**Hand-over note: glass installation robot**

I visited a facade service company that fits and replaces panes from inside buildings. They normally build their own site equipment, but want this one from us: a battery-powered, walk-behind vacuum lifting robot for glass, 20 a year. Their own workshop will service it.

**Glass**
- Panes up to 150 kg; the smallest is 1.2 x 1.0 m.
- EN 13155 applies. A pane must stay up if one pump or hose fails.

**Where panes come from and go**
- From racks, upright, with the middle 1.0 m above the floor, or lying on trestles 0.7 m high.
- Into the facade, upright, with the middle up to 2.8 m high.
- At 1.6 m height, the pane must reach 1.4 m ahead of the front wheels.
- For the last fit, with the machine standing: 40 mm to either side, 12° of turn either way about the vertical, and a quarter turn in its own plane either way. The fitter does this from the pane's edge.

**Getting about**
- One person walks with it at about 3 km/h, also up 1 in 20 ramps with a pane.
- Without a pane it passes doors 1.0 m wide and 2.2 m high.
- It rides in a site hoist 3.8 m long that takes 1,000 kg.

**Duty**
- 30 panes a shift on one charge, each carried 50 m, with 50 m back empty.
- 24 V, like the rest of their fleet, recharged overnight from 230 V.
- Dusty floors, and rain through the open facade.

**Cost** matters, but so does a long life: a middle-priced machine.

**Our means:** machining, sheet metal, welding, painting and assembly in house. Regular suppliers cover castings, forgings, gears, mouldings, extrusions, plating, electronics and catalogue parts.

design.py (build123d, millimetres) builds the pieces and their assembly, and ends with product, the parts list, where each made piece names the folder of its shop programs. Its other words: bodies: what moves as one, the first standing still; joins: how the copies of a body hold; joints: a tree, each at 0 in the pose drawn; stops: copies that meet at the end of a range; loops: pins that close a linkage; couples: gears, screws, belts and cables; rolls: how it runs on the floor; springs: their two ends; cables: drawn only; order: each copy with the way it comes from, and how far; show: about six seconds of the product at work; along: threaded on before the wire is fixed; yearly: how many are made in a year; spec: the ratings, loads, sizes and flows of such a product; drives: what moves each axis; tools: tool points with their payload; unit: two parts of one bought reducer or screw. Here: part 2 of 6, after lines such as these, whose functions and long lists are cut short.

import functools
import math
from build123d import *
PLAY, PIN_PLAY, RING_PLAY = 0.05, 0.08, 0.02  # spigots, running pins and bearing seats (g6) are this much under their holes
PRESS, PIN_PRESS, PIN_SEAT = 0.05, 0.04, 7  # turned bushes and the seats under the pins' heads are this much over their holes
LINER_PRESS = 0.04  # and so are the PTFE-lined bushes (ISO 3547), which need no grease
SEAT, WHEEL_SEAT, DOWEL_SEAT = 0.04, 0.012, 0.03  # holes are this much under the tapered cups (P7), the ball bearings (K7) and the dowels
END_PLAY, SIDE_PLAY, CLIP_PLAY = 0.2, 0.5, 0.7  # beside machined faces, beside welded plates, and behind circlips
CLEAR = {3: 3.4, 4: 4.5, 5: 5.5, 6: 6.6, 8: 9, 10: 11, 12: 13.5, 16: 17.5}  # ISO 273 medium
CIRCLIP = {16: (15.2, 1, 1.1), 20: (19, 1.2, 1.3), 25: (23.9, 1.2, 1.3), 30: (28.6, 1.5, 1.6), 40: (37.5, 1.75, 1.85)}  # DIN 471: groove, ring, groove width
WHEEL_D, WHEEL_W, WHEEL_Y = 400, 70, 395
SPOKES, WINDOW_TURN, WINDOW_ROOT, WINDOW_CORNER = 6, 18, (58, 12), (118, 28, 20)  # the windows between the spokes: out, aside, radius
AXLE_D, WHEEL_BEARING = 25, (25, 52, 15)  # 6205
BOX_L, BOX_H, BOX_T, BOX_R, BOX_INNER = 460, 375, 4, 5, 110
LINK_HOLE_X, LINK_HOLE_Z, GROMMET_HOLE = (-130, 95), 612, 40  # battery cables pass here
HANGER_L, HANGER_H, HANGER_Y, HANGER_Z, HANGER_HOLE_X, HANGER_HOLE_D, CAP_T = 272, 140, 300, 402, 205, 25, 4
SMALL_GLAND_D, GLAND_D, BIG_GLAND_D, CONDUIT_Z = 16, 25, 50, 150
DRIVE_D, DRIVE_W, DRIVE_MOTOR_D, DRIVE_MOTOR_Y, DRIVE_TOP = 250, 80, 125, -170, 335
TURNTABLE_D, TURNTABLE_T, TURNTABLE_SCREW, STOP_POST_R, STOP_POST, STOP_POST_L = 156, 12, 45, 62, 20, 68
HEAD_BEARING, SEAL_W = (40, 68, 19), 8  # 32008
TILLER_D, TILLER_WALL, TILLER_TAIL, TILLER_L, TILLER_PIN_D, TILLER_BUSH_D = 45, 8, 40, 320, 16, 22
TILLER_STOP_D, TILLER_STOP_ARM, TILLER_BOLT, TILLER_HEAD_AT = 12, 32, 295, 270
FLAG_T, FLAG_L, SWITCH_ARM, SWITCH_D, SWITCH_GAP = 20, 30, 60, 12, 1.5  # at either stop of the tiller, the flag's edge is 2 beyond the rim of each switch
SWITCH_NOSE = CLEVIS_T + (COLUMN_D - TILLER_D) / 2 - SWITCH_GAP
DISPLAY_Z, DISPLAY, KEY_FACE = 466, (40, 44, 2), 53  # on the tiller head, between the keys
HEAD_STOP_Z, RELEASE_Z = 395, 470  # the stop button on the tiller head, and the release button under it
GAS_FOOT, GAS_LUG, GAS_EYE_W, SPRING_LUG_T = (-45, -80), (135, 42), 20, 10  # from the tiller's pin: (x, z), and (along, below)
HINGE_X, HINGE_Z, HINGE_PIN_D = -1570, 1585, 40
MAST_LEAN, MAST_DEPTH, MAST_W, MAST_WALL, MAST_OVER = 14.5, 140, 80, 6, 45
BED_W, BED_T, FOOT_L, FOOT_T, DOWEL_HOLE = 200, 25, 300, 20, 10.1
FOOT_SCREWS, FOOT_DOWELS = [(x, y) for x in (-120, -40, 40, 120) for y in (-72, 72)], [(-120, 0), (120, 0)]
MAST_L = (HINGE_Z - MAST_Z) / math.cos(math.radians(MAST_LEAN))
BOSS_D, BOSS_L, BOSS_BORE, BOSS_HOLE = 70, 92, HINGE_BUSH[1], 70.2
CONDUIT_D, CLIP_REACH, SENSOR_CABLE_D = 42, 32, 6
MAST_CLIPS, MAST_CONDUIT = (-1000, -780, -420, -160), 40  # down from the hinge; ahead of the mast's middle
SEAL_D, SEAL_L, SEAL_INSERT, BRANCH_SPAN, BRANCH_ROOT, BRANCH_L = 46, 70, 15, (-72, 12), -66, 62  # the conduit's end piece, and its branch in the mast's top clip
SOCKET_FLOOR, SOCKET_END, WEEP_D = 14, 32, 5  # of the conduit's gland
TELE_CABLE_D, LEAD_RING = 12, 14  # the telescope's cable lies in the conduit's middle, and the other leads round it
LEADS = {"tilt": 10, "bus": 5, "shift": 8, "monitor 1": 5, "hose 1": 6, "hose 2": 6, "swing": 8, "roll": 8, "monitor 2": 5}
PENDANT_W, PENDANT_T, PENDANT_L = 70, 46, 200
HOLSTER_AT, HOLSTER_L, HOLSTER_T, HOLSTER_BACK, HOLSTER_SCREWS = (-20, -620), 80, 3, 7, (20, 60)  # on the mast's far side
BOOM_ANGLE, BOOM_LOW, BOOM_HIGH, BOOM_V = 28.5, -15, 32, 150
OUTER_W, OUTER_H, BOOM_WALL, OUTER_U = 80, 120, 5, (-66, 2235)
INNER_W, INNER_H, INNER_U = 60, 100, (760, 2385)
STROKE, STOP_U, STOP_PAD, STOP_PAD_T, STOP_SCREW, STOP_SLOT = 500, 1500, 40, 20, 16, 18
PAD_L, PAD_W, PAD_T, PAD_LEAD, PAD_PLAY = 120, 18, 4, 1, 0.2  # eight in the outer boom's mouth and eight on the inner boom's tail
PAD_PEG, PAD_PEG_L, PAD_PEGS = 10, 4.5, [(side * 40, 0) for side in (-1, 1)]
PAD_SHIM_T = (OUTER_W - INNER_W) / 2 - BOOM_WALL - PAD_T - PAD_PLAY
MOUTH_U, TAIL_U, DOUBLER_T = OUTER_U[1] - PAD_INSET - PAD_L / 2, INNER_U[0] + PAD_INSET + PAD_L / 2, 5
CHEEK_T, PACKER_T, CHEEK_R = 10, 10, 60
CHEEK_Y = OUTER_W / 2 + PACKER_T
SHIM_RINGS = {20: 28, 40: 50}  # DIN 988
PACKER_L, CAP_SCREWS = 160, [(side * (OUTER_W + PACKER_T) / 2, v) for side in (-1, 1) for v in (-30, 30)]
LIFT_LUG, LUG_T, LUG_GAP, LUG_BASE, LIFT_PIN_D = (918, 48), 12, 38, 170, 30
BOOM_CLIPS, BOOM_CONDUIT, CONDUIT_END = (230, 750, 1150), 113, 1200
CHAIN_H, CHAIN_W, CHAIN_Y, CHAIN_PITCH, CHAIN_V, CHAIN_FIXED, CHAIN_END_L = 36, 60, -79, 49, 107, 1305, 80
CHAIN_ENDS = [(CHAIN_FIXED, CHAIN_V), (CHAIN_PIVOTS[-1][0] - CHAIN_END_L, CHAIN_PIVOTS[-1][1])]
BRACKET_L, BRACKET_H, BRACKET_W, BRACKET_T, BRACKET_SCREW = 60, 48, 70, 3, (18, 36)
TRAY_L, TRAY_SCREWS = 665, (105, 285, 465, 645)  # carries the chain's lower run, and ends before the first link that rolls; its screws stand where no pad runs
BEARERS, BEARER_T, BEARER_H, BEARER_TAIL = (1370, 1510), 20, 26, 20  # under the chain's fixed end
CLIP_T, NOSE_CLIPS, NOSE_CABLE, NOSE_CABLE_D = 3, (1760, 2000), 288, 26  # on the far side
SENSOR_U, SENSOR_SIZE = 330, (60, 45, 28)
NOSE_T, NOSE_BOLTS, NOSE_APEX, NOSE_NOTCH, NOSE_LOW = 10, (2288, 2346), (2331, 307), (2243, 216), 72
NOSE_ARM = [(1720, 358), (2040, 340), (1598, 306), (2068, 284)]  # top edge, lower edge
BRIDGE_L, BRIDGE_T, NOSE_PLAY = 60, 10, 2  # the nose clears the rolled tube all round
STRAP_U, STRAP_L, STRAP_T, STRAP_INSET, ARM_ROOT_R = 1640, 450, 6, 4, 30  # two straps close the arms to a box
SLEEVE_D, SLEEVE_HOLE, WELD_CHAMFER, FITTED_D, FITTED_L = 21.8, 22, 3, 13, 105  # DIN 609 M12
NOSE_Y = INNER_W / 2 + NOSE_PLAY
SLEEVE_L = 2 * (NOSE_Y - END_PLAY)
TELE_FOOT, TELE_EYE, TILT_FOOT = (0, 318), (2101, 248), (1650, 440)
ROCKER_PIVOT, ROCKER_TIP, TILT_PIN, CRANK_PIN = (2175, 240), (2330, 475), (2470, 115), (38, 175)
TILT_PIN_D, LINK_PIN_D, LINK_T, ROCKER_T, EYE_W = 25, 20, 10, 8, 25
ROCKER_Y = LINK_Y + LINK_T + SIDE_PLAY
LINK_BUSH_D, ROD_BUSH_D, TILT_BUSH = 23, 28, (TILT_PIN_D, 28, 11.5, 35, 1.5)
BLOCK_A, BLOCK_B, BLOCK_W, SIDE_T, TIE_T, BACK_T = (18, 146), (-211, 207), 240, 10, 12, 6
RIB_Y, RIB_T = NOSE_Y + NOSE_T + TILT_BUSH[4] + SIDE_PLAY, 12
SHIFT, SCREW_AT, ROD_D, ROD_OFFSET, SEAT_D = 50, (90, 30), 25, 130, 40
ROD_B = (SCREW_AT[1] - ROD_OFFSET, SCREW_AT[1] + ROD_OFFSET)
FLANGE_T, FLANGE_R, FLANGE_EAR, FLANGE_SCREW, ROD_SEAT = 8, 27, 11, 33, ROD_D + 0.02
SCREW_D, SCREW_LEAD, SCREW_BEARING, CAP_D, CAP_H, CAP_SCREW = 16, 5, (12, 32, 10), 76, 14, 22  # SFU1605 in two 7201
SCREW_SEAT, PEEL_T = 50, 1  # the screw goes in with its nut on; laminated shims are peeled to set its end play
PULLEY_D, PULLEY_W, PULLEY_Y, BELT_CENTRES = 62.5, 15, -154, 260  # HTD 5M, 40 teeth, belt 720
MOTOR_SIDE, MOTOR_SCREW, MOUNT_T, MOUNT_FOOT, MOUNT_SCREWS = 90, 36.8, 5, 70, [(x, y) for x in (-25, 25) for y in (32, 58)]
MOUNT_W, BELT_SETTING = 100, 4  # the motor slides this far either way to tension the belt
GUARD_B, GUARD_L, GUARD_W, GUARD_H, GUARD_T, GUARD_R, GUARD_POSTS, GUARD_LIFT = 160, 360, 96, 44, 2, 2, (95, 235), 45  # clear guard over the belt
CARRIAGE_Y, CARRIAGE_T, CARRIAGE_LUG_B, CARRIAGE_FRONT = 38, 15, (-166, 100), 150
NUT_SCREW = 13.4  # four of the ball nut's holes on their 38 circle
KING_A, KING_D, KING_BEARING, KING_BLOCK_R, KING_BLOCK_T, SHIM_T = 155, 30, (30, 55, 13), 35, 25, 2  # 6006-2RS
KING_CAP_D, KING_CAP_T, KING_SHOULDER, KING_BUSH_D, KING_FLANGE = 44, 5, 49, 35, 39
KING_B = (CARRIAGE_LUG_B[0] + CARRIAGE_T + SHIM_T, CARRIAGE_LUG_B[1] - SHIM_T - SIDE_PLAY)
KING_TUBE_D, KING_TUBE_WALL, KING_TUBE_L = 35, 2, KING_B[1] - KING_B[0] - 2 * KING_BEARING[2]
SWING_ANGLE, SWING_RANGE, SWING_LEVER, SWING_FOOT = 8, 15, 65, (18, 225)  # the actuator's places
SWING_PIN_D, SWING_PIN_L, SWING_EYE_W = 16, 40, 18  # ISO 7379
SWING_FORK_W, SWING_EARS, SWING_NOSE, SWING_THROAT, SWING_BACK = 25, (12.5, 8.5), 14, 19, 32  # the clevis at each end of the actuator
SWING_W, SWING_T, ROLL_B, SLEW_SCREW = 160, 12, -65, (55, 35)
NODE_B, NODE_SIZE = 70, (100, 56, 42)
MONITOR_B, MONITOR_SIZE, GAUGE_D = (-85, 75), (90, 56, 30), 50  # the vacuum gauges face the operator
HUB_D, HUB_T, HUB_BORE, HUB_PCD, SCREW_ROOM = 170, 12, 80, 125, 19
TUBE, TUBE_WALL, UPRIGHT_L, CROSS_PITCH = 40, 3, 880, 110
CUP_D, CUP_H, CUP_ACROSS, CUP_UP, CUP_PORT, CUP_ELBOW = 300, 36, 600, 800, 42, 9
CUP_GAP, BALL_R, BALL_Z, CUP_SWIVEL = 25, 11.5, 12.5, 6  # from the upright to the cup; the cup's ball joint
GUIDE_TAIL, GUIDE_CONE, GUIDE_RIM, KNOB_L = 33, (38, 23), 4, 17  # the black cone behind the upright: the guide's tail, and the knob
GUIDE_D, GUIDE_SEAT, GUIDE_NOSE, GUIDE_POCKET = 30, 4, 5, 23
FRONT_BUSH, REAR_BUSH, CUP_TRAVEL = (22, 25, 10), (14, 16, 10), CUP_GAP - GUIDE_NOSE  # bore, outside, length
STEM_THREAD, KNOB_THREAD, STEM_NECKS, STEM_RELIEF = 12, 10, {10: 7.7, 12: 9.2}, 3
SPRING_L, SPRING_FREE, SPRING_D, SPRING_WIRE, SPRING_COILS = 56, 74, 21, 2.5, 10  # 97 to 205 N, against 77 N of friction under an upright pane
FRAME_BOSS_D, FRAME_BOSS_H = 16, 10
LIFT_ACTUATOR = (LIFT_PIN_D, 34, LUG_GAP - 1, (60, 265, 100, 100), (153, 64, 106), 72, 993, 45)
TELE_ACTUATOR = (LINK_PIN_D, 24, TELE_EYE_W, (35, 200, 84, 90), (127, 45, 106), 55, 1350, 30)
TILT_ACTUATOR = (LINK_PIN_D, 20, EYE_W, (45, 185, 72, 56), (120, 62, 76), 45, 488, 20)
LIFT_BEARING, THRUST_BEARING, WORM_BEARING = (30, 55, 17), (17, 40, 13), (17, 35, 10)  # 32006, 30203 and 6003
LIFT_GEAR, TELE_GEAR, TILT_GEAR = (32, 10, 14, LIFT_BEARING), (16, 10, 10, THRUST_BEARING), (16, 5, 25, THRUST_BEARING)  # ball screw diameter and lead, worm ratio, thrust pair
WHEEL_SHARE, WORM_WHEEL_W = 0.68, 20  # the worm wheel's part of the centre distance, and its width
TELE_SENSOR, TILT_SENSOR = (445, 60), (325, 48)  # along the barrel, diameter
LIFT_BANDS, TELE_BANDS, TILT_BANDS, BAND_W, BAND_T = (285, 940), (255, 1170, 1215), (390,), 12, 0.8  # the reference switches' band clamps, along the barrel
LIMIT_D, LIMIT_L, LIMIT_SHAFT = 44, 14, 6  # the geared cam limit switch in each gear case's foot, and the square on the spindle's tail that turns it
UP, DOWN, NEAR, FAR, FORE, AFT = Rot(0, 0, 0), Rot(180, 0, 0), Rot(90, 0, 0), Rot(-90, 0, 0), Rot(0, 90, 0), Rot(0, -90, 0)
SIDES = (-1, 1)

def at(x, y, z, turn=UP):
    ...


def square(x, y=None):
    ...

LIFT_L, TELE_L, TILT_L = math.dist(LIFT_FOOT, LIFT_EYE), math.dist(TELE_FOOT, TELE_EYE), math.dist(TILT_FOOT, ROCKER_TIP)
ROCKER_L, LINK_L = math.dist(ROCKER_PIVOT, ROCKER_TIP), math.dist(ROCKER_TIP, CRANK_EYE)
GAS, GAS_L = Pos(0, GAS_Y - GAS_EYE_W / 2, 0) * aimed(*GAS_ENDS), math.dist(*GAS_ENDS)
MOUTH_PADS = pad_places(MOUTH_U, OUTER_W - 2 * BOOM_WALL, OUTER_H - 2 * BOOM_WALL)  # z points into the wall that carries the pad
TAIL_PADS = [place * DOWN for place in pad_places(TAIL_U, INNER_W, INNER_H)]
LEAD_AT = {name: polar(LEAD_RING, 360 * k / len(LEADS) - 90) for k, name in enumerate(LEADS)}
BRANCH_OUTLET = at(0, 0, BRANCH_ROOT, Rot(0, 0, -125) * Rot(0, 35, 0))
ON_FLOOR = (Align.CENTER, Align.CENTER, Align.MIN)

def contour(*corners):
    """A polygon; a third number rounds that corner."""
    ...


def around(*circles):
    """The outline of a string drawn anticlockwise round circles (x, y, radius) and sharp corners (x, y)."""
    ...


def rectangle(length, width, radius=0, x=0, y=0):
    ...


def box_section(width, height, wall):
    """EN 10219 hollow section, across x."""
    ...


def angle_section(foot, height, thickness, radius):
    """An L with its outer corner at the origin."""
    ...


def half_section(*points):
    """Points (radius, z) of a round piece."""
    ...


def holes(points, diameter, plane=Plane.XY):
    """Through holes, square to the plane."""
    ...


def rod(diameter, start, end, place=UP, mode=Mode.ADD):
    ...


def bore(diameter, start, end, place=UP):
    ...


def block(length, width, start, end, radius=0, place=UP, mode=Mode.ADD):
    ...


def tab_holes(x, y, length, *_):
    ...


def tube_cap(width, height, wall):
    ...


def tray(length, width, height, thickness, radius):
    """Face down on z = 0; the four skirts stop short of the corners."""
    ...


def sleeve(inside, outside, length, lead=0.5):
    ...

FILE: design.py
def make_tiller_flag():
    """Flat bar, welded across the tiller's tail; the two switches face its narrow sides."""
    with BuildPart() as flag:
        extrude(rectangle(FLAG_T, TILLER_D), FLAG_L)
    return flag.part


def make_spring_lug():
    with BuildPart() as lug:
        extrude(around((-GAS_LUG[1], 0, 16), (6, -20, 5), (6, 20, 5)), SPRING_LUG_T)
        holes([(-GAS_LUG[1], 0)], 8)
    return lug.part


# ---- Mast and boom
def make_mast_foot():
    with BuildPart() as foot:
        extrude(rectangle(FOOT_L, BED_W, 10), FOOT_T)
        holes(FOOT_SCREWS, CLEAR[16])
        holes(FOOT_DOWELS, DOWEL_HOLE)
        holes([(0, 0)], 20)  # vent
    return foot.part


def make_mast():
    """Along x, with the hinge at the origin; +z is its back."""
    lean = math.radians(MAST_LEAN)
    with BuildPart() as mast:
        extrude(Pos(MAST_OVER, 0, 0) * box_section(MAST_W, MAST_DEPTH, MAST_WALL), MAST_L + MAST_OVER + MAST_DEPTH, dir=(-1, 0, 0))
        split(bisect_by=Plane((-MAST_L, 0, 0), z_dir=(math.cos(lean), 0, -math.sin(lean))))
        holes([(0, 0)], BOSS_HOLE, Plane.XZ)
        for x in MAST_CLIPS:
            bore(5, 0, MAST_W, at(x, 0, CLIP_REACH - MAST_CONDUIT, NEAR))
        for x in MAST_CLIPS[1::2]:
            bore(5, 0, MAST_W, at(x, 0, CLIP_REACH - MAST_CONDUIT, FAR))
        for x in HOLSTER_SCREWS:
            bore(5, 0, MAST_W, at(HOLSTER_AT[1] + x, 0, -HOLSTER_AT[0], FAR))
    return mast.part


def make_mast_cap():
    return tube_cap(MAST_DEPTH, MAST_W, MAST_WALL)


def make_hinge_boss():
    return sleeve(BOSS_BORE, BOSS_D, BOSS_L, 1)


def bracket_screws(u, v):
    """Where the chain bracket is screwed on, for a chain end at (u, v)."""
    return [(u + BRACKET_L / 2 + side * BRACKET_SCREW[0], v - CHAIN_H / 2 - BRACKET_T + BRACKET_SCREW[1]) for side in SIDES]


CHAIN_SCREWS = [BRACKET_L / 2 + side * BRACKET_SCREW[0] for side in SIDES]
TRAY_V = CHAIN_V - CHAIN_H / 2 - BRACKET_T
TRAY_HOLES = [(CHAIN_FIXED + u, TRAY_V + BRACKET_SCREW[1]) for u in TRAY_SCREWS]


def peg_holes(pads):
    for place in pads:
        for x, y in PAD_PEGS:
            bore(PAD_PEG, 0, BOOM_WALL, place * Pos(x, y))


def make_outer_boom():
    """x is u; the origin lies on its centre line."""
    with BuildPart() as boom:
        extrude(Pos(OUTER_U[0], 0, 0) * box_section(OUTER_W, OUTER_H, BOOM_WALL), OUTER_U[1] - OUTER_U[0])
        peg_holes(MOUTH_PADS)
        for u, v in [(u, BOOM_CONDUIT + CLIP_REACH) for u in BOOM_CLIPS] + TRAY_HOLES:
            bore(5, 0, OUTER_W, at(u, 0, v - BOOM_V, NEAR))
        for u, _ in tab_holes(SENSOR_U, 0, *SENSOR_SIZE):
            bore(4, 0, OUTER_W, at(u, 0, 0, FAR))
        bore(CLEAR[STOP_SCREW], 0, OUTER_W, at(STOP_U, 0, 0, FAR))
    return boom.part


def doubler(face):
    """Welded on the flat of a wall at the boom's mouth, behind its pads."""
    with BuildPart() as plate:
        extrude(rectangle(PAD_L, face - 4 * BOOM_WALL, 5), DOUBLER_T)
    return plate.part


def make_side_doubler():
    return doubler(OUTER_H)


def make_sole_doubler():
    return doubler(OUTER_W)


def make_boom_cap():
    with BuildPart() as cap:
        extrude(rectangle(2 * CHEEK_Y + 8, OUTER_H, 10), CAP_T)
        holes(CAP_SCREWS, CLEAR[5])
    return cap.part


def make_packer():
    with BuildPart() as packer:
        extrude(rectangle(PACKER_L, OUTER_H - 4 * BOOM_WALL, 5), PACKER_T)
        for _, v in CAP_SCREWS[:2]:
            bore(5, 0, 14, at(-PACKER_L / 2, v, PACKER_T / 2, FORE))
    return packer.part


def make_boom_cheek():
    with BuildPart() as cheek:
        extrude(around((0, 0, CHEEK_R), (80, 100, 10), (80, 200, 10), (62, 262, -20), (*TELE_FOOT, 38), (-42, 215, 20)), CHEEK_T)
        holes([(0, 0)], HINGE_PIN_D)
        holes([TELE_FOOT], LINK_PIN_D)
    return cheek.part


def make_lift_lug():
    base = BOOM_V - OUTER_H / 2 - LIFT_LUG[1]
    with BuildPart() as lug:
        extrude(around((0, 0, 34), (LUG_BASE / 2, base - 12), (LUG_BASE / 2, base), (-LUG_BASE / 2, base), (-LUG_BASE / 2, base - 12)), LUG_T)
        holes([(0, 0)], LIFT_PIN_D)
    return lug.part


def make_stop_pad():
    with BuildPart() as pad:
        extrude(rectangle(STOP_PAD, STOP_PAD, 5), STOP_PAD_T)
        holes([(0, 0)], STOP_SCREW)
    return pad.part


SLOT_L = STROKE + STOP_SCREW - STOP_SLOT  # between the centres of its ends


def make_inner_boom():
    """Galvanised, not painted, and greased where the pads run; the track in the outer boom is greased with the boom cap off."""
    with BuildPart() as boom:
        extrude(Pos(INNER_U[0], 0, 0) * box_section(INNER_W, INNER_H, BOOM_WALL), INNER_U[1] - INNER_U[0])
        holes([(u, 0) for u in NOSE_BOLTS], SLEEVE_HOLE, Plane.XZ)
        rims = boom.edges().filter_by(GeomType.CIRCLE).filter_by(lambda e: abs(abs(e.arc_center.Y) - INNER_W / 2) < 0.01)
        chamfer(rims, WELD_CHAMFER)  # takes the sleeves' welds, which are dressed flush
        peg_holes(TAIL_PADS)
        with BuildSketch(Plane.XZ), Locations((STOP_U - STROKE / 2, 0)):  # the stop screw runs in this slot
            SlotCenterToCenter(SLOT_L, STOP_SLOT)
        extrude(amount=-INNER_W, mode=Mode.SUBTRACT)
    return boom.part


def make_boom_sleeve():
    """Welded through the inner boom and reamed for a fitted bolt; its faces, not the rolled tube, lie against the nose plates."""
    return sleeve(FITTED_D, SLEEVE_D, SLEEVE_L)


def make_wear_pad():
    """Lies below z = 0, with its pegs in the tube's wall. The two under the mouth carry 5.6 kN, at 1.3 MPa."""
    with BuildPart() as pad:
        extrude(rectangle(PAD_L, PAD_W), -PAD_T)
        chamfer(pad.edges().filter_by(Axis.Y).group_by(Axis.Z)[0], PAD_LEAD)
        for x, y in PAD_PEGS:
            rod(PAD_PEG + 2 * PRESS, 0, PAD_PEG_L, Pos(x, y))
        chamfer(pad.edges().group_by(Axis.Z)[-1], 0.5)
    return pad.part


def make_pad_shim():
    """Lies under a pad; its gauge is chosen to the two tubes as they measure."""
    with BuildPart() as shim:
        extrude(rectangle(PAD_L, PAD_W, 1), PAD_SHIM_T)
        holes(PAD_PEGS, PAD_PEG + 0.5)
    return shim.part


def chain_shelf(length, screws, hole, face_y):
    """An angle that runs from x = 0 toward -x; the upright leg lies on y = 0, the shelf on z = 0."""
    with BuildPart() as shelf:
        extrude(Plane.YZ * angle_section(BRACKET_W, BRACKET_H, BRACKET_T, BRACKET_T), -length)
        holes([(-u, BRACKET_SCREW[1]) for u in screws], hole, Plane.XZ)
        holes([(-u, -CHAIN_Y - face_y) for u in CHAIN_SCREWS], CLEAR[5])
    return shelf.part


def make_chain_tray():
    return chain_shelf(TRAY_L, TRAY_SCREWS, CLEAR[5], OUTER_W / 2)


def make_tray_bearer():
    """Welded across the boom's underside, which lies on y = 0; it reaches out under the tray."""
    root, tip, step = 2 * BOOM_WALL - OUTER_W / 2, 5 - OUTER_W / 2 - BRACKET_W, TRAY_V - BOOM_V + OUTER_H / 2
    with BuildPart() as bearer:
        extrude(contour((tip, step - 10, 4), (root, -BEARER_H, 30), (BEARER_TAIL, -BEARER_H / 2, 4), (BEARER_TAIL, 0), (root, 0), (root + step, step), (tip, step)), BEARER_T)
    return bearer.part


def make_chain_bracket():
    return chain_shelf(BRACKET_L, CHAIN_SCREWS, CLEAR[6], NOSE_Y + NOSE_T)


# ---- Nose and tilt linkage
def make_nose_plate():
    top_rear, top_front, low_rear, low_front = NOSE_ARM
    with BuildPart() as plate:
        extrude(around(low_rear, (low_front[0] - ARM_ROOT_R, low_front[1] - ARM_ROOT_R, -ARM_ROOT_R), (low_front[0] + 12, NOSE_NOTCH[1] + 12, 12), (NOSE_NOTCH[0] - 5, NOSE_NOTCH[1] - 5, -5), (NOSE_NOTCH[0], NOSE_LOW),
                       (INNER_U[1] + 15, NOSE_LOW), (*TILT_PIN, 30), (NOSE_APEX[0] - 10, NOSE_APEX[1] - 20, 20), top_front, (top_rear[0], top_rear[1] + 25, -25), (*TILT_FOOT, 36)), NOSE_T)
        holes([TELE_EYE, ROCKER_PIVOT, TILT_FOOT], LINK_PIN_D)
        holes([TILT_PIN], TILT_BUSH[1])
        holes([(u, BOOM_V) for u in NOSE_BOLTS], FITTED_D)
        holes([*bracket_screws(*CHAIN_ENDS[1]), *[(u, NOSE_CABLE + CLIP_REACH) for u in NOSE_CLIPS]], 5)
    return plate.part


def make_nose_bridge():
    with BuildPart() as bridge:
        extrude(rectangle(BRIDGE_L, 2 * NOSE_Y), BRIDGE_T)
    return bridge.part


def make_nose_strap():
    with BuildPart() as strap:
        extrude(rectangle(STRAP_L, 2 * NOSE_Y, x=STRAP_L / 2), STRAP_T)
    return strap.part


def along_arm(rear, front, rise):
    """Where a strap starts, so far above an edge of the nose's arm."""
    slope = math.atan2(rear[1] - front[1], front[0] - rear[0])
    return at(rear[0], 0, rear[1], Rot(0, math.degrees(slope), 0)) * Pos(STRAP_U - rear[0], 0, rise)


def make_rocker():
    with BuildPart() as rocker:
        extrude(around((0, 0, 25), (0, ROCKER_L, 22)), ROCKER_T)
        holes([(0, 0)], LINK_BUSH_D)
        holes([(0, ROCKER_L)], LINK_PIN_D)
    return rocker.part


def make_rocker_hub():
    return sleeve(LINK_BUSH_D + 1, 35, 2 * ROCKER_Y)


def make_tilt_link():
    with BuildPart() as link:
        extrude(rectangle(22, LINK_L, y=LINK_L / 2), LINK_T)
        for y in (0, LINK_L):
            rod(42, 0, LINK_T, Pos(0, y))
        fillet([e for e in link.edges().filter_by(Axis.Z) if abs(abs(e.center().X) - 11) < 0.01], 30)
        holes([(0, 0), (0, LINK_L)], LINK_BUSH_D)
    return link.part


# ---- Wrist
def wrist_side(notched):
    (rear, front), (low, top), a = BLOCK_A, BLOCK_B, SCREW_AT[0]
    with BuildPart() as side:
        extrude(contour((rear, low, 4), (front, low, 4), (front, top, 4), (rear, top, 4)), SIDE_T)
        if notched:  # the crank pin goes in here
            extrude(around((*CRANK_PIN, 14.2), (0, CRANK_PIN[1], 14.2)), SIDE_T, mode=Mode.SUBTRACT)
        holes([SCREW_AT], SCREW_SEAT)
        holes([(a, b) for b in ROD_B], SEAT_D)
        holes([(a + k * FLANGE_SCREW, b) for k in SIDES for b in ROD_B], 6)
        holes([(a + x, SCREW_AT[1] + y) for x, y in square(CAP_SCREW)], 5)
        if not notched:
            holes([(a, GUARD_POSTS[0])], 5)
    return side.part


def make_right_side():
    return wrist_side(False)


def make_left_side():
    return wrist_side(True)


def wrist_tie(notch):
    """Notched at the back, where the nose and the links swing through."""
    (rear, front), w = BLOCK_A, BLOCK_W / 2
    return contour((rear, -w), (front, -w), (front, w), (rear, w), (rear, RIB_Y), (notch, RIB_Y, 6), (notch, -RIB_Y, 6), (rear, -RIB_Y))


def make_top_tie():
    with BuildPart() as tie:
        extrude(wrist_tie(60), TIE_T)
        holes([(SCREW_AT[0] + x, y - BLOCK_W / 2 - SIDE_T) for x, y in MOUNT_SCREWS], 6)
    return tie.part


def make_bottom_tie():
    with BuildPart() as tie:
        extrude(wrist_tie(95), TIE_T)
    return tie.part


def make_wrist_rib():
    rear, low, top = BLOCK_A[0], BLOCK_B[0] + TIE_T, BLOCK_B[1] - TIE_T
    with BuildPart() as rib:
        extrude(around((rear, low), (60, low), (60, top), (rear - 2, top), (rear - 2, CRANK_PIN[1] - 30), (rear - 30, 75, -30), (0, 0, 32), (rear - 30, -75, -30)), RIB_T)
        holes([(0, 0)], TILT_PIN_D)
        holes([CRANK_PIN], LINK_PIN_D)
    return rib.part


BACK_W, BACK_H = BLOCK_W / 2 - RIB_Y - RIB_T, 335


MONITOR_TAPS = [tap for b in MONITOR_B for tap, _ in tab_holes(b, 0, *MONITOR_SIZE)]


def wrist_back(taps):
    """Ends below the crank pin, so that the pin can be drawn."""
    with BuildPart() as back:
        extrude(rectangle(BACK_W, BACK_H, y=BLOCK_B[0] + TIE_T + BACK_H / 2), BACK_T)
        holes([(0, b) for b in taps], 4)
    return back.part


def make_right_back():
    return wrist_back(MONITOR_TAPS)


def make_left_back():
    return wrist_back([b for b, _ in tab_holes(NODE_B, 0, *NODE_SIZE)])


ROD_L = BLOCK_W + 2 * SIDE_T
FLANGE_REACH = ROD_L / 2 - CARRIAGE_Y - CARRIAGE_T - SHIFT


def make_rod_flange():
    """The spigot carries the rod, and its end is the carriage's stop."""
    with BuildPart() as flange:
        extrude(around((FLANGE_SCREW, 0, FLANGE_EAR), (0, 0, FLANGE_R), (-FLANGE_SCREW, 0, FLANGE_EAR), (0, 0, FLANGE_R)), -FLANGE_T)
        rod(SEAT_D - PLAY, 0, FLANGE_REACH)
        bore(ROD_SEAT, 0, FLANGE_REACH)
        chamfer(flange.edges().filter_by(GeomType.CIRCLE).group_by(Axis.Z)[-1], 0.5)
        holes([(0, 0)], CLEAR[8])
        holes([(side * FLANGE_SCREW, 0) for side in SIDES], CLEAR[6])
    return flange.part


def tapped_shaft(d, length, thread):
    with BuildPart() as shaft:
        rod(d, 0, length)
        chamfer(shaft.edges().filter_by(GeomType.CIRCLE), 1)
        bore(thread, 0, 3 * thread)
        bore(thread, length - 3 * thread, length)
    return shaft.part


def make_guide_rod():
    """Screwed to the near flange; it floats in the far one."""
    return tapped_shaft(ROD_D, ROD_L - 1, 8)


def make_bearing_cap():
    """The pilot lies below z = 0; the seat takes a 7201."""
    with BuildPart() as cap:
        rod(CAP_D, 0, CAP_H)
        rod(SCREW_SEAT - PLAY, -4, 0)
        bore(SCREW_BEARING[1], -4, SCREW_BEARING[2])
        bore(26, 0, CAP_H)
        chamfer(cap.edges().filter_by(GeomType.CIRCLE).group_by(Axis.Z)[0], 0.5)
        chamfer(cap.edges().filter_by(GeomType.CIRCLE).group_by(Axis.Z)[-1], 0.5)
        holes(square(CAP_SCREW), CLEAR[5])
    return cap.part


MOTOR_RISE = SCREW_AT[1] + BELT_CENTRES - BLOCK_B[1]


def make_motor_mount():
    with BuildPart() as mount:
        extrude(Plane.YZ * angle_section(MOUNT_FOOT, MOTOR_RISE + MOTOR_SIDE / 2 + 10, MOUNT_T, MOUNT_T), MOUNT_W / 2, both=True)
        with BuildSketch(Plane.XZ), Locations((0, MOTOR_RISE)):
            SlotCenterToCenter(2 * BELT_SETTING, 36.6, rotation=90)
            with Locations(*square(MOTOR_SCREW)):
                SlotCenterToCenter(2 * BELT_SETTING, CLEAR[6], rotation=90)
        extrude(amount=-MOUNT_T, mode=Mode.SUBTRACT)
        holes([(0, GUARD_POSTS[1] - BLOCK_B[1])], 5, Plane.XZ)
        holes(MOUNT_SCREWS, CLEAR[6])
    return mount.part


def make_belt_guard():
    with BuildPart() as guard:
        tray(GUARD_W, GUARD_L, GUARD_H, GUARD_T, GUARD_R)
        holes([(0, b - GUARD_B) for b in GUARD_POSTS], CLEAR[5])
    return guard.part


def make_carriage_cheek():
    a, low, top = SCREW_AT[0], CARRIAGE_LUG_B[0], CARRIAGE_LUG_B[1]
    with BuildPart() as cheek:
        extrude(around((a, ROD_B[0], 27), (a + 22, low), (CARRIAGE_FRONT - 4, low), (CARRIAGE_FRONT - 4, top), (KING_A + 40, top), (KING_A + 40, top + 25), (a + 25, ROD_B[1] + 17, 10), (a, ROD_B[1], 27)), CARRIAGE_T)
        holes([(a, b) for b in ROD_B], ROD_BUSH_D)
        holes([SCREW_AT], 28.3)
        holes([(a + x, SCREW_AT[1] + y) for x, y in square(NUT_SCREW)], 5)
    return cheek.part


def make_upper_lug():
    with BuildPart() as lug:
        extrude(rectangle(80, 2 * CARRIAGE_Y), CARRIAGE_T)
        holes([(0, 0)], KING_BUSH_D)
    return lug.part


def make_lower_lug():
    """Its arm carries the swing actuator."""
    w, clear = CARRIAGE_Y, CARRIAGE_FRONT - KING_A
    with BuildPart() as lug:
        extrude(around((-40, -w), (clear, -w), (0, 0, 30), (SWING_FOOT[0], SWING_FOOT[1] + SWING_THROAT, 20), (clear, w + 20), (clear, w), (-40, w)), CARRIAGE_T)
        holes([(0, 0)], KING_BUSH_D)
        holes([SWING_FOOT], 12)
    return lug.part


KING_L = CARRIAGE_LUG_B[1] + CARRIAGE_T - CARRIAGE_LUG_B[0]


def make_kingpin():
    return tapped_shaft(KING_D - RING_PLAY, KING_L, 10)


def make_kingpin_tube():
    """Lies between the inner rings of the swing bearings."""
    with BuildPart() as tube:
        rod(KING_TUBE_D, 0, KING_TUBE_L)
        bore(KING_TUBE_D - 2 * KING_TUBE_WALL, 0, KING_TUBE_L)
    return tube.part


def make_kingpin_cap():
    with BuildPart() as cap:
        rod(KING_CAP_D, 0, KING_CAP_T)
        holes([(0, 0)], CLEAR[10])
    return cap.part


def make_bearing_block():
    """The seat for a 6006 opens upward."""
    r = KING_BLOCK_R
    with BuildPart() as seat:
        extrude(around((0, 0, r), (r, -r), (r, r)), -KING_BLOCK_T)
        holes([(0, 0)], KING_SHOULDER)
        bore(KING_BEARING[1] - WHEEL_SEAT, -KING_BEARING[2], 0)
    return seat.part


def make_swing_plate():
    low, top, w = KING_B[0] - ROLL_B, KING_B[1] - ROLL_B, SWING_W / 2
    with BuildPart() as plate:
        extrude(contour((-w, low, 15), (w, low, 15), (w, 60, 30), (45, top, 8), (-45, top, 8), (-w, 60, 30)), SWING_T)
        holes([(0, 0)], 60)  # the vacuum hoses pass here
        holes(square(*SLEW_SCREW), CLEAR[10])
    return plate.part


def make_swing_lever():
    with BuildPart() as lever:
        extrude(around((KING_BLOCK_R + 3, -SWING_BACK), (SWING_LEVER, -SWING_THROAT, 20), (SWING_LEVER, 0, 20), (KING_BLOCK_R + 3, 15)), CARRIAGE_T)
        holes([(SWING_LEVER, 0)], 12)
    return lever.part


def make_swing_clevis():
    """Welded on at y = 0 and open toward -x; the shoulder screw runs along y through both ears."""
    gap = SWING_EARS[0], SWING_EARS[0] + SWING_EYE_W + SIDE_PLAY
    height = gap[1] + SWING_EARS[1]
    with BuildPart() as clevis:
        extrude(contour((-SWING_NOSE, 0), (SWING_BACK, 0), (SWING_BACK, height, 8), (-SWING_NOSE, height, 2), (-SWING_NOSE, gap[1], 1), (SWING_THROAT, gap[1], 3),
                        (SWING_THROAT, gap[0], 3), (-SWING_NOSE, gap[0], 1)), SWING_FORK_W)
        holes([(0, SWING_FORK_W / 2)], SWING_PIN_D, Plane.XZ)
    return clevis.part


# ---- Cup frame
HUB_SCREWS = [(HUB_PCD / 2 * math.cos(k * math.pi / 3), HUB_PCD / 2 * math.sin(k * math.pi / 3)) for k in range(6)]


def make_frame_hub():
    with BuildPart() as hub:
        rod(HUB_D, 0, HUB_T)
        holes([(0, 0)], HUB_BORE)
        holes(HUB_SCREWS, CLEAR[10])
    return hub.part


def make_cross_tube():
    with BuildPart() as tube:
        extrude(box_section(TUBE, TUBE, TUBE_WALL), (CUP_ACROSS - TUBE) / 2, both=True)
        holes([(side * HUB_PCD / 4, 0) for side in SIDES], SCREW_ROOM)  # room for two of the hub's screws
    return tube.part


def make_upright():
    with BuildPart() as tube:
        extrude(box_section(TUBE, TUBE, TUBE_WALL), UPRIGHT_L / 2, both=True)
        holes([(side * CUP_UP / 2, 0) for side in SIDES], GUIDE_D)
        bore(4, 0, TUBE, Pos(CROSS_PITCH / 2, 0))  # for the hose tee
    return tube.part


def make_frame_boss():
    """Welded behind an upright, for a knob."""
    with BuildPart() as boss:
        rod(FRAME_BOSS_D, 0, FRAME_BOSS_H)
        holes([(0, 0)], 6)
    return boss.part


CUP_Z, GUIDE_TOP, GUIDE_GROOVE = TUBE + CUP_GAP, TUBE + GUIDE_NOSE, TUBE + CLIP_PLAY

SPRING_Z = REAR_BUSH[2] + 1 - GUIDE_TAIL
STEM_STEP, STEM_ENDS = SPRING_Z + SPRING_L, (-GUIDE_TAIL - 13, CUP_Z + 15)


def make_stem_guide():
    """Pressed into the upright from behind, up to its shoulder on z = 0. It has a bush at each end, and the spring between them; its nose stops the cup."""
    (base, tip), (groove_d, _, groove_w) = GUIDE_CONE, CIRCLIP[GUIDE_D]
    r, seat = (GUIDE_D - PLAY) / 2, (GUIDE_D + PRESS) / 2
    with BuildPart() as guide:
        revolve(half_section((0, -GUIDE_TAIL), (tip / 2, -GUIDE_TAIL), (base / 2, -GUIDE_RIM), (base / 2, 0), (seat, 0), (seat, GUIDE_SEAT), (r, GUIDE_SEAT + 1),
                             (r, GUIDE_GROOVE), (groove_d / 2, GUIDE_GROOVE), (groove_d / 2, GUIDE_GROOVE + groove_w), (r, GUIDE_GROOVE + groove_w), (r, GUIDE_TOP), (0, GUIDE_TOP)), Axis.Z)
        bore(REAR_BUSH[1], -GUIDE_TAIL, SPRING_Z)
        bore(GUIDE_POCKET, SPRING_Z, GUIDE_TOP)
        bore(FRONT_BUSH[1], GUIDE_TOP - FRONT_BUSH[2], GUIDE_TOP)
        ends = guide.edges().filter_by(GeomType.CIRCLE).group_by(Axis.Z)
        chamfer(ends[-1] + ends[0].sort_by(SortBy.RADIUS)[:1], 0.5)
    return guide.part


def make_cup_stem():
    """From the knob's thread: the thin shank, the step on which the spring bears, the thick shank and the cup's thread."""
    thin, thick, (low, high) = (REAR_BUSH[0] - PLAY) / 2, (FRONT_BUSH[0] - PLAY) / 2, STEM_ENDS
    with BuildPart() as stem:
        revolve(half_section((0, -GUIDE_TAIL), (thin - 0.5, -GUIDE_TAIL), (thin, 0.5 - GUIDE_TAIL), (thin, STEM_STEP), (thick - 0.5, STEM_STEP), (thick, STEM_STEP + 0.5),
                             (thick, CUP_Z - 0.5), (thick - 0.5, CUP_Z), (0, CUP_Z)), Axis.Z)
        for thread, shoulder, end, side in ((KNOB_THREAD, -GUIDE_TAIL, low, -1), (STEM_THREAD, CUP_Z, high, 1)):
            rod(STEM_NECKS[thread], shoulder, end)
            rod(thread, shoulder + side * STEM_RELIEF, end)
        ends = stem.edges().filter_by(GeomType.CIRCLE).group_by(Axis.Z)
        chamfer(ends[0] + ends[-1], 1.2)
    return stem.part


def make_cup_spring():
    with BuildPart() as spring:
        rod(SPRING_D, 0, SPRING_L)
        bore(SPRING_D - 2 * SPRING_WIRE, 0, SPRING_L)
    return spring.part


# ---- Standard parts
HEX_FLATS = {3: 5.5, 5: 8, 8: 13, 10: 16, 12: 18}
KEY = {3: 2.5, 4: 3, 5: 4, 6: 5, 8: 6, 10: 8, 12: 10, 16: 14}


def hexagon(flats, start, end, mode=Mode.ADD):
    corner = flats / math.sqrt(3)
    extrude(Pos(0, 0, start) * contour(*[(corner * math.cos(k * math.pi / 3), corner * math.sin(k * math.pi / 3)) for k in range(6)]), end - start, dir=(0, 0, 1), mode=mode)


@functools.cache
def cap_screw(d, length):
    """ISO 4762."""
    with BuildPart() as screw:
        rod({3: 5.5, 4: 7, 5: 8.5, 6: 10, 8: 13, 10: 16, 12: 18, 16: 24}[d], 0, d)
        chamfer(screw.edges().sort_by(Axis.Z)[-1], d / 12)
        rod(d, -length, 0)
        hexagon(KEY[d], 0.45 * d, d, Mode.SUBTRACT)
    return screw.part


@functools.cache
def button_screw(d, length):
    """ISO 7380."""
    head_r, head_h = {4: (3.8, 2.2), 5: (4.75, 2.75), 6: (5.25, 3.3)}[d]
    with BuildPart() as screw:
        revolve(half_section((0, -length), (d / 2, -length), (d / 2, 0), (head_r, 0), (head_r, 0.5), (0.75 * head_r, 0.7 * head_h), (0.4 * head_r, head_h), (0, head_h)), Axis.Z)
        hexagon(KEY[d - 1], 0.4 * head_h, head_h, Mode.SUBTRACT)
    return screw.part


@functools.cache
def hex_bolt(d, length):
    """ISO 4017."""
    with BuildPart() as bolt:
        hexagon(HEX_FLATS[d], 0, {8: 5.3, 10: 6.4, 12: 7.5}[d])
        rod(d, -length, 0)
    return bolt.part


@functools.cache
def lock_nut(d):
    """ISO 7040."""
    steel, height = {5: (4.7, 6.2), 8: (6.8, 9.2), 10: (8.4, 11.4), 12: (10.8, 14.4)}[d]
    with BuildPart() as nut:
        hexagon(HEX_FLATS[d], 0, steel)
        rod(0.9 * HEX_FLATS[d], steel, height)
        holes([(0, 0)], d)
    return nut.part


@functools.cache
def plain_ring(inside, outside, start, end):
    """Washers, shims, seals and the rings of ball bearings; with no inside, a threaded rod."""
    with BuildPart() as ring:
        rod(outside, start, end)
        if inside:
            bore(inside, start, end)
    return ring.part


def shim_pack(d, thickness):
    """DIN 988; a pack is drawn as one ring."""
    return plain_ring(d, SHIM_RINGS[d], 0, thickness)


@functools.cache
def dowel(d, length):
    """ISO 2338 and ISO 8734."""
    with BuildPart() as pin:
        rod(d, 0, length)
        chamfer(pin.edges().filter_by(GeomType.CIRCLE), d / 10)
    return pin.part


@functools.cache
def circlip(d):
    """DIN 471."""
    groove_d, thickness, _ = CIRCLIP[d]
    with BuildPart() as ring:
        rod(1.2 * d + 2, 0, thickness)
        block(0.45 * d, 0.4 * d, 0, thickness, 1, Pos(0, 0.6 * d))
        bore(groove_d, 0, thickness)
        block(0.1 * d, d, 0, thickness, 0, Pos(0, 0.6 * d), Mode.SUBTRACT)
    return ring.part


@functools.cache
def shoulder_screw(d, length, thread):
    """ISO 7379; the shoulder stands on z = 0."""
    with BuildPart() as screw:
        rod(thread, -1.5 * thread, 0)
        rod(d - PLAY, 0, length)
        rod(1.5 * d, length, length + 0.7 * d)
        hexagon(d / 2, length + 0.3 * d, length + 0.7 * d, Mode.SUBTRACT)
    return screw.part


def make_fitted_bolt():
    """DIN 609; the shank is a push fit in a reamed hole."""
    with BuildPart() as bolt:
        hexagon(HEX_FLATS[12], 0, 7.5)
        rod(FITTED_D - RING_PLAY, 22.5 - FITTED_L, 0)
        rod(12, -FITTED_L, 0)
    return bolt.part


@functools.cache
def lined_bush(inside, outside, length, flange_d=0, flange_t=0):
    """ISO 3547, steel-backed with a PTFE lining; a flange stands on z = 0, over the body."""
    with BuildPart() as bush:
        rod(outside + LINER_PRESS, flange_t - length, 0)
        if flange_t:
            rod(flange_d, 0, flange_t)
        bore(inside, -length, flange_t)
        ends = bush.edges().filter_by(GeomType.CIRCLE).group_by(Axis.Z)
        chamfer(ends[0] + ends[-1], 0.3)
    return bush.part


@functools.cache
def roller_ring(size, cone):
    """Cone or cup of a tapered roller bearing; the cone's back is on z = 0 and the cup's at the full width."""
    inside, outside, width = size
    big, small = outside / 2 - 2.5, outside / 2 - 6
    with BuildPart() as ring:
        if cone:
            revolve(half_section((inside / 2, 0), (big - 3, 0), (big, width / 4), (small, width - 1), (inside / 2, width - 1)), Axis.Z)
        else:
            revolve(half_section((big + 0.03, width / 4), (outside / 2, width / 4), (outside / 2, width), (small + 0.03, width), (small + 0.03, width - 1)), Axis.Z)
    return ring.part


def make_locknut():
    """KMK8."""
    with BuildPart() as nut:
        rod(58, 0, 9)
        holes([(0, 0)], HEAD_BEARING[0])
        with PolarLocations(29, 4):
            Box(5, 6, 9, align=ON_FLOOR, mode=Mode.SUBTRACT)
    return nut.part


@functools.cache
def gland(d, cable):
    """Cable gland, on a wall below z = 0."""
    with BuildPart() as body:
        hexagon(d + 5, 0, 6)
        rod(d + 3, 6, 24)
        fillet(body.edges().sort_by(Axis.Z)[-1], 3)
        rod(d, -10, 0)
        bore(cable, -10, 24)
    return body.part


@functools.cache
def gland_nut(d):
    with BuildPart() as nut:
        hexagon(d + 7, 0, 6)
        holes([(0, 0)], d)
    return nut.part


def lead_holes(start, end):
    """A rubber insert, with a hole that grips each lead."""
    for name, d in LEADS.items():
        bore(d, start, end, Pos(*LEAD_AT[name]))


def make_conduit_gland():
    """The conduit ends in its socket. What water it brings stands before the insert, and leaves by a weep hole toward -x."""
    chamber = 4
    with BuildPart() as body:
        hexagon(BIG_GLAND_D + 5, 0, 6)
        rod(BIG_GLAND_D + 3, 6, SOCKET_END)
        fillet(body.edges().sort_by(Axis.Z)[-1], 3)
        rod(BIG_GLAND_D, -10, 0)
        bore(CONDUIT_D + 1, SOCKET_FLOOR, SOCKET_END)
        bore(CONDUIT_D - 2, chamber, SOCKET_FLOOR)
        bore(WEEP_D, 0, BIG_GLAND_D, at(0, 0, (chamber + SOCKET_FLOOR) / 2, AFT))
        bore(TELE_CABLE_D, -10, chamber)
        lead_holes(-10, chamber)
    return body.part


def make_conduit_seal():
    """Shuts the conduit's upper end; its face is on z = 0."""
    with BuildPart() as seal:
        rod(SEAL_D, -SEAL_L, 0)
        chamfer(seal.edges().sort_by(Axis.Z)[-1], 2)
        bore(CONDUIT_D, -SEAL_L, -SEAL_INSERT)
        lead_holes(-SEAL_INSERT, 0)
    return seal.part


def make_conduit_branch():
    """Lies round the conduit, and lets the telescope's cable out through a sealed spout."""
    with BuildPart() as branch:
        rod(SEAL_D, *BRANCH_SPAN)
        rod(TELE_CABLE_D + 7, 15, BRANCH_L, BRANCH_OUTLET)
        bore(CONDUIT_D, *BRANCH_SPAN)
        bore(TELE_CABLE_D, 15, BRANCH_L, BRANCH_OUTLET)
    return branch.part


def make_grommet():
    with BuildPart() as grommet:
        rod(GROMMET_HOLE, 0, BOX_T)
        rod(GROMMET_HOLE + 4, -2, 0)
        rod(GROMMET_HOLE + 4, BOX_T, BOX_T + 2)
        holes([(0, 0)], GROMMET_HOLE - 6)
    return grommet.part


@functools.cache
def p_clip(d, slack=1):
    """The screw at the origin, the loop toward +x."""
    loop = at(CLIP_REACH, 0, d / 2 + 2, NEAR)
    with BuildPart() as clip:
        block(CLIP_REACH + 8, 16, 0, CLIP_T, 0, Pos(CLIP_REACH / 2 - 4, 0))
        rod(d + 3.8, -8, 8, loop)
        bore(d + slack, -8, 8, loop)
        holes([(0, 0)], CLEAR[5])
    return clip.part


# ---- Bought units
def make_front_wheel():
    """Solid rubber on a six-spoked iron centre, about z."""
    r, w, (_, seat, seat_w) = WHEEL_D / 2, WHEEL_W / 2, WHEEL_BEARING
    (root, root_r), (out, aside, corner_r) = WINDOW_ROOT, WINDOW_CORNER
    window = around((root, 0, root_r), (out, -aside, corner_r), (out, aside, corner_r))
    half = [(21, w - seat_w), ((seat - WHEEL_SEAT) / 2, w - seat_w), ((seat - WHEEL_SEAT) / 2, w), (38, w, 2), (44, 8, 6), (r - 58, 8, 6), (r - 52, w - 2), (r - 42, w - 2), (r - 42, w), (r, w - 2, 14)]
    with BuildPart() as wheel:
        revolve(half_section(*half, *[(c[0], -c[1], *c[2:]) for c in reversed(half)]), Axis.Z)
        for k in range(SPOKES):
            extrude(Rot(0, 0, WINDOW_TURN + 360 * k / SPOKES) * window, w, both=True, mode=Mode.SUBTRACT)
    return wheel.part


def make_drive_unit():
    """Motor, gear and bracket of the drive wheel; the wheel's centre is the origin."""
    top, w = DRIVE_TOP - DRIVE_D / 2, DRIVE_W / 2
    with BuildPart() as unit:
        rod(DRIVE_MOTOR_D, -w - 10, -DRIVE_MOTOR_Y - 35, NEAR)
        rod(DRIVE_MOTOR_D - 15, 0, -DRIVE_MOTOR_Y, NEAR)  # brake and encoder
        fillet(unit.edges().sort_by(Axis.Y)[0], 10)
        rod(150, -w - 1, w + 1, NEAR)
        rod(170, w + 1, w + 12, NEAR)
        extrude(Plane.XZ.offset(-w - 1) * around((0, 0, 95), (70, top - 30), (-70, top - 30)), -45)  # gear case
        extrude(Plane.XZ.offset(-w - 46) * contour((-105, 95), (-85, 150), (85, 150), (105, 95), (110, 95), (75, top - 20), (-75, top - 20), (-110, 95)), 2 * w + 56)  # guard
        rod(TURNTABLE_D, top - 30, top)
        for x, y in square(TURNTABLE_SCREW):
            bore(10, top - 22, top, Pos(x, y))
    return unit.part


def make_drive_wheel():
    with BuildPart() as wheel:
        rod(DRIVE_D, -DRIVE_W / 2, DRIVE_W / 2)
        fillet(wheel.edges().filter_by(GeomType.CIRCLE), 10)
        holes([(0, 0)], 150.1)
    return wheel.part


def make_tiller_head():
    """In the tiller's frame: a socket, the switch housing and two loop handles."""
    rows = [(TILLER_HEAD_AT, 56, 56, 0), (TILLER_L + 10, 58, 58, 0), (380, 62, 72, 6), (450, 74, 100, 12), (505, 76, 112, 12), (530, 62, 100, 12)]  # z, thickness, width, rise
    with BuildPart() as head:
        rod(56, TILLER_HEAD_AT, TILLER_L + 12)
        loft([Pos(rise, 0, z) * rectangle(t, w, 22) for z, t, w, rise in rows[1:]])
        for side in SIDES:
            with BuildLine() as loop:
                FilletPolyline((5, side * 15, 355), (5, side * 175, 400), (5, side * 175, 500), (5, side * 30, 500), radius=40)
            sweep(Face(Wire.make_circle(14, Plane(loop.line @ 0, z_dir=loop.line % 0))), loop.line)
        for y, z in square(36, 14):  # axis choice, plus, minus and vacuum keys
            block(22, 16, 36, KEY_FACE, 4, at(0, y, DISPLAY_Z + z, FORE))
        screen = at(0, 0, DISPLAY_Z, FORE)
        block(DISPLAY[0] + 6, DISPLAY[1] + 6, 38, KEY_FACE, 4, screen)  # bezel
        block(*DISPLAY[:2], KEY_FACE - DISPLAY[2], KEY_FACE, 2, screen, Mode.SUBTRACT)
        rod(24, -57, 57, at(34, 0, 505, NEAR))  # throttle shaft
        rod(36, 20, 44, at(0, 0, HEAD_STOP_Z, FORE))  # seat of the stop button
        rod(34, 15, 42, at(0, 0, RELEASE_Z, AFT))  # shroud of the release button
        bore(27, 30, 42, at(0, 0, RELEASE_Z, AFT))
        block(30, 30, 26, 28, 0, at(0, 0, TILLER_BOLT, NEAR))
        block(30, 30, 26, 28, 0, at(0, 0, TILLER_BOLT, FAR))
        bore(TILLER_D + 0.2, TILLER_HEAD_AT, TILLER_L)
        holes([(0, TILLER_BOLT)], CLEAR[8], Plane.XZ)
    return head.part


def make_tiller_display():
    """Shows the live axis, the load, the vacuum, the battery's charge and the reason for a lock-out."""
    length, width, thickness = DISPLAY
    with BuildPart() as display:
        block(length, width, 0, thickness, 2)
    return display.part


def make_pendant():
    """Stands on y = 0 with its back on z = 0: six keys under a display, an enabling key on its side, and the cord's sleeve below."""
    with BuildPart() as pendant:
        block(PENDANT_W, PENDANT_L, 0, PENDANT_T, 8, Pos(0, PENDANT_L / 2))
        fillet(pendant.edges().group_by(Axis.Z)[-1], 4)
        block(48, 36, PENDANT_T - 1, PENDANT_T, 2, Pos(0, PENDANT_L - 34), Mode.SUBTRACT)
        with Locations((0, PENDANT_L - 84, PENDANT_T)), GridLocations(18, 24, 3, 2):
            Cylinder(7, 2, align=ON_FLOOR)
        block(20, 50, 0, 4, 4, at(PENDANT_W / 2, PENDANT_L - 70, PENDANT_T / 2, FORE))
        rod(12, 0, 30, at(0, 0, PENDANT_T / 2, NEAR))
    return pendant.part


def make_holster():
    """A pocket, with its floor under y = 0 and a slot for the cord in floor and front."""
    width, front = PENDANT_W + 2 * SIDE_PLAY, HOLSTER_BACK + PENDANT_T + 2 * SIDE_PLAY
    with BuildPart() as holster:
        block(width + 2 * HOLSTER_T, HOLSTER_L + HOLSTER_T, 0, front + HOLSTER_T, 3, Pos(0, (HOLSTER_L - HOLSTER_T) / 2))
        block(width, 2 * HOLSTER_L, HOLSTER_BACK, front, 0, Pos(0, HOLSTER_L), Mode.SUBTRACT)
        block(16, 2 * PENDANT_L, front / 2 - 8, front + HOLSTER_T, 0, UP, Mode.SUBTRACT)
        for y in HOLSTER_SCREWS:
            bore(CLEAR[5], 0, HOLSTER_BACK, Pos(0, y))
            bore(11, HOLSTER_T, HOLSTER_BACK, Pos(0, y))
    return holster.part


def make_belly_button():
    with BuildPart() as button:
        block(56, 92, 0, 32, 20)
        fillet(button.edges().group_by(Axis.Z)[-1], 14)
    return button.part


def make_head_stop():
    """Latching mushroom button."""
    with BuildPart() as button:
        rod(18, 0, 6)
        rod(32, 6, 17)
        fillet(button.edges().sort_by(Axis.Z)[-1], 7)
    return button.part


def make_release_button():
    with BuildPart() as button:
        rod(22, 0, 6)
        fillet(button.edges().sort_by(Axis.Z)[-1], 2)
    return button.part


def make_tiller_switch():
    """Screwed in to its gap from the flag, and locked by its nut."""
    with BuildPart() as switch:
        rod(SWITCH_D, -SWITCH_NOSE, 22)
        hexagon(17, 0, 4)
    return switch.part


def make_throttle():
    with BuildPart() as wing:
        extrude(around((0, -26, 8), (0, 0, 13), (0, 26, 8), (0, 0, 13)), 26)
    return wing.part


def eye(pin_d, radius, width, z=0, y=0):
    rod(2 * radius, -width / 2, width / 2, at(0, y, z, NEAR))
    bore(pin_d, -width, width, at(0, 0, z, NEAR))


def make_gas_spring():
    with BuildPart() as tube:
        rod(12, 0, 20)
        rod(19, 16, 100)
        eye(10, 10, GAS_EYE_W - END_PLAY)
        bore(8.05, 18, 100)
    return tube.part


def make_gas_rod():
    with BuildPart() as piston:
        rod(8, 82, GAS_L)
        eye(10, 10, GAS_EYE_W - END_PLAY, GAS_L, 0.5)
    return piston.part


def motor_screws(flange):
    return square(flange / 2 - 9)


def worm_span(size):
    """The worm's housing is as wide as the case or the worm wheel."""
    _, _, _, (*_, width), (_, aside, _), *_ = size
    return max(width, math.ceil(2 * WHEEL_SHARE * aside))


def motor_place(size):
    along, aside, _ = size[4]
    return at(-aside, -worm_span(size) / 2 - 4, along, NEAR)


def thrust_seats(size, gear):
    """Where the two thrust bearings start, below the worm wheel and on either side of a shoulder."""
    return [size[4][0] - WORM_WHEEL_W / 2 - 4 - k * gear[3][2] - (k - 1) * SHIM_T for k in (2, 1)]


def limit_seat(size, gear):
    """Where the limit switch's face lies, below the spindle's nut."""
    return thrust_seats(size, gear)[0] - 10


def worm_seats(size):
    return [2 - worm_span(size), -10 - WORM_BEARING[2]]


def actuator_case(size, gear, sensor=None):
    """Worm gear case and barrel of a screw actuator: the rear pin along y at the origin, the barrel along z."""
    pin_d, eye_r, eye_w, (start, end, depth, width), (along, aside, flange), barrel_d, length, rod_d = size
    face, (journal, outside, wide), (low, high) = motor_place(size), gear[3], thrust_seats(size, gear)
    with BuildPart() as case:
        block(1.6 * eye_r, eye_w, 0, start + 1)
        eye(pin_d, eye_r, eye_w)
        block(depth, width, start, end - 25, 18)
        rod(min(depth, width) - 4, end - 25, end)
        rod(0.75 * flange, -worm_span(size) - 4, -10, face)
        block(flange, flange, -12, 0, 10, face)
        rod(2 * WHEEL_SHARE * aside + 7, along - WORM_WHEEL_W / 2 - 4, along + WORM_WHEEL_W / 2 + 4)
        rod(barrel_d, end, length)
        chamfer(case.edges().sort_by(Axis.Z)[-1], 3)
        if sensor:
            rod(0.7 * sensor[1], 0, barrel_d / 2 + 3, at(0, 0, sensor[0], NEAR))
            bore(sensor[1] / 2, barrel_d / 2 - 5, barrel_d / 2 + 3, at(0, 0, sensor[0], NEAR))
        bore(rod_d + 0.1, along, length)
        bore(2 * WHEEL_SHARE * aside + 2, along - WORM_WHEEL_W / 2 - 1, along + WORM_WHEEL_W / 2 + 1)
        bore(journal + 12, limit_seat(size, gear), along)
        bore(LIMIT_D, -LIMIT_L, 0, Pos(0, 0, limit_seat(size, gear)))
        for seat in (low, high):
            bore(outside, seat, seat + wide)
        far, near = worm_seats(size)
        bore(2 * (1 - WHEEL_SHARE) * aside + 2, far + WORM_BEARING[2], near, face)
        for seat in (far, near):
            bore(WORM_BEARING[1], seat, seat + WORM_BEARING[2], face)
        bore(WORM_BEARING[0] + 4, far - 1, 0, face)
        bore(0.4 * flange, -5, 0, face)
        for x, y in motor_screws(flange):
            bore(6, -12, 0, face * Pos(x, y))
    return case.part


def limit_switch(size, gear):
    """It counts the spindle's turns, and its cams are set to the ends of the axis's range. Its hub is left out, and its gears, cams and two break contacts are drawn as one ring."""
    seat = Pos(0, 0, limit_seat(size, gear))
    with BuildPart() as switch:
        rod(LIMIT_D, -LIMIT_L, 0, seat)
        bore(1.5 * LIMIT_SHAFT, -LIMIT_L, 0, seat)
    return switch.part


def switch_band(size):
    """A reference switch on an actuator's barrel, with its band clamp and the clamp's screw."""
    barrel_d = size[5]
    with BuildPart() as band:
        rod(barrel_d + 2 * BAND_T, -BAND_W / 2, BAND_W / 2)
        block(14, 12, -14, 14, 3, Pos(barrel_d / 2 + 5, 0))
        rod(8, 0, 18, at(barrel_d / 2 + 6, 0, 0, FAR))
        holes([(0, 0)], barrel_d)
    return band.part


def actuator_rod(size, gear, reach, hidden, eye_r, eye_w):
    """A tube whose rear end is the ball nut."""
    pin_d, *_, length, rod_d = size
    with BuildPart() as ram:
        rod(rod_d, length - hidden, reach - eye_r - 12)
        bore(gear[0] + PLAY, length - hidden, reach - eye_r - 20)
        rod(min(rod_d, eye_w) - 3, reach - eye_r - 12, reach)
        eye(pin_d, eye_r, eye_w, reach)
    return ram.part


def actuator_spindle(size, gear):
    """Ball screw, bronze-rimmed worm wheel, thrust journal and its nut, and the square for the limit switch."""
    *_, (along, aside, _), _, length, _ = size
    (journal, _, wide), (low, high) = gear[3], thrust_seats(size, gear)
    with BuildPart() as spindle:
        rod(gear[0], along, length - 20)
        rod(2 * WHEEL_SHARE * aside, along - WORM_WHEEL_W / 2, along + WORM_WHEEL_W / 2)
        rod(journal + 8, high + wide + PLAY, along)
        rod(journal - PLAY, low - 8, along)
        rod(journal + 8, low - 8, low - PLAY)
        block(LIMIT_SHAFT, LIMIT_SHAFT, limit_seat(size, gear) - LIMIT_L / 2, low)
    return spindle.part


def actuator_worm(size):
    """In the motor's frame, with a square socket for its shaft."""
    (_, aside, _), (far, near), (journal, _, wide) = size[4], worm_seats(size), WORM_BEARING
    with BuildPart() as worm:
        rod(2 * (1 - WHEEL_SHARE) * aside - 0.1, far + wide + PLAY, near - PLAY)
        rod(journal - PLAY, far, near + wide)
        block(10.05, 10.05, -26, -10, 0, UP, Mode.SUBTRACT)
    return worm.part


def actuator_bearings(bearing, seats, frame):
    """Each is drawn as one ring."""
    return copies(plain_ring(*bearing[:2], 0, bearing[2]), [Pos(0, 0, z) for z in seats], frame)


def make_lift_actuator():
    return actuator_case(LIFT_ACTUATOR, LIFT_GEAR)


def make_lift_ram():
    return actuator_rod(LIFT_ACTUATOR, LIFT_GEAR, LIFT_L, 155, 30, LUG_GAP - 1)


def make_telescope_actuator():
    return actuator_case(TELE_ACTUATOR, TELE_GEAR, TELE_SENSOR)


def make_telescope_rod():
    return actuator_rod(TELE_ACTUATOR, TELE_GEAR, TELE_L, STROKE + 250, 18, EYE_W)


def make_tilt_actuator():
    return actuator_case(TILT_ACTUATOR, TILT_GEAR, TILT_SENSOR)


def make_tilt_rod():
    return actuator_rod(TILT_ACTUATOR, TILT_GEAR, TILT_L, 180, 18, EYE_W)


def actuator_motor(flange, d, length, brake):
    with BuildPart() as motor:
        block(flange, flange, 0, 10, 10)
        rod(0.4 * flange - PLAY, -4, 0)
        rod(d, 10, length - brake)
        rod(d - 8, length - brake, length)
        fillet(motor.edges().sort_by(Axis.Z)[-1], 8)
        rod(d / 4, length, length + 3)
        with Locations((0, 0, length)), PolarLocations(d / 2 - 17, 4, 45):  # the screws of the brake's cover
            Cylinder(3.5, 2.5, align=ON_FLOOR)
        block(36, 44, 0, d / 2 + 18, 4, at(0, 0, 0.4 * length, AFT))  # plug box
        holes(motor_screws(flange), CLEAR[6])
        bore(15.05, -4, length - 10)
        bore(0.6 * d + 1, 24.95, length - brake - 14.95)
    return motor.part


def motor_rotor(flange, d, length, brake):
    """Its shaft runs on into the brake and the encoder."""
    with BuildPart() as rotor:
        rod(15, -10, length - 11)
        rod(0.6 * d, 25, length - brake - 15)
        block(10, 10, -25, -10)
    return rotor.part


@functools.cache
def sensor_cap(d):
    with BuildPart() as cap:
        rod(d, 0, 22)
        fillet(cap.edges().sort_by(Axis.Z)[-1], 4)
        bore(d / 4, 20, 22)
        rod(d / 2, -7, 0)
    return cap.part
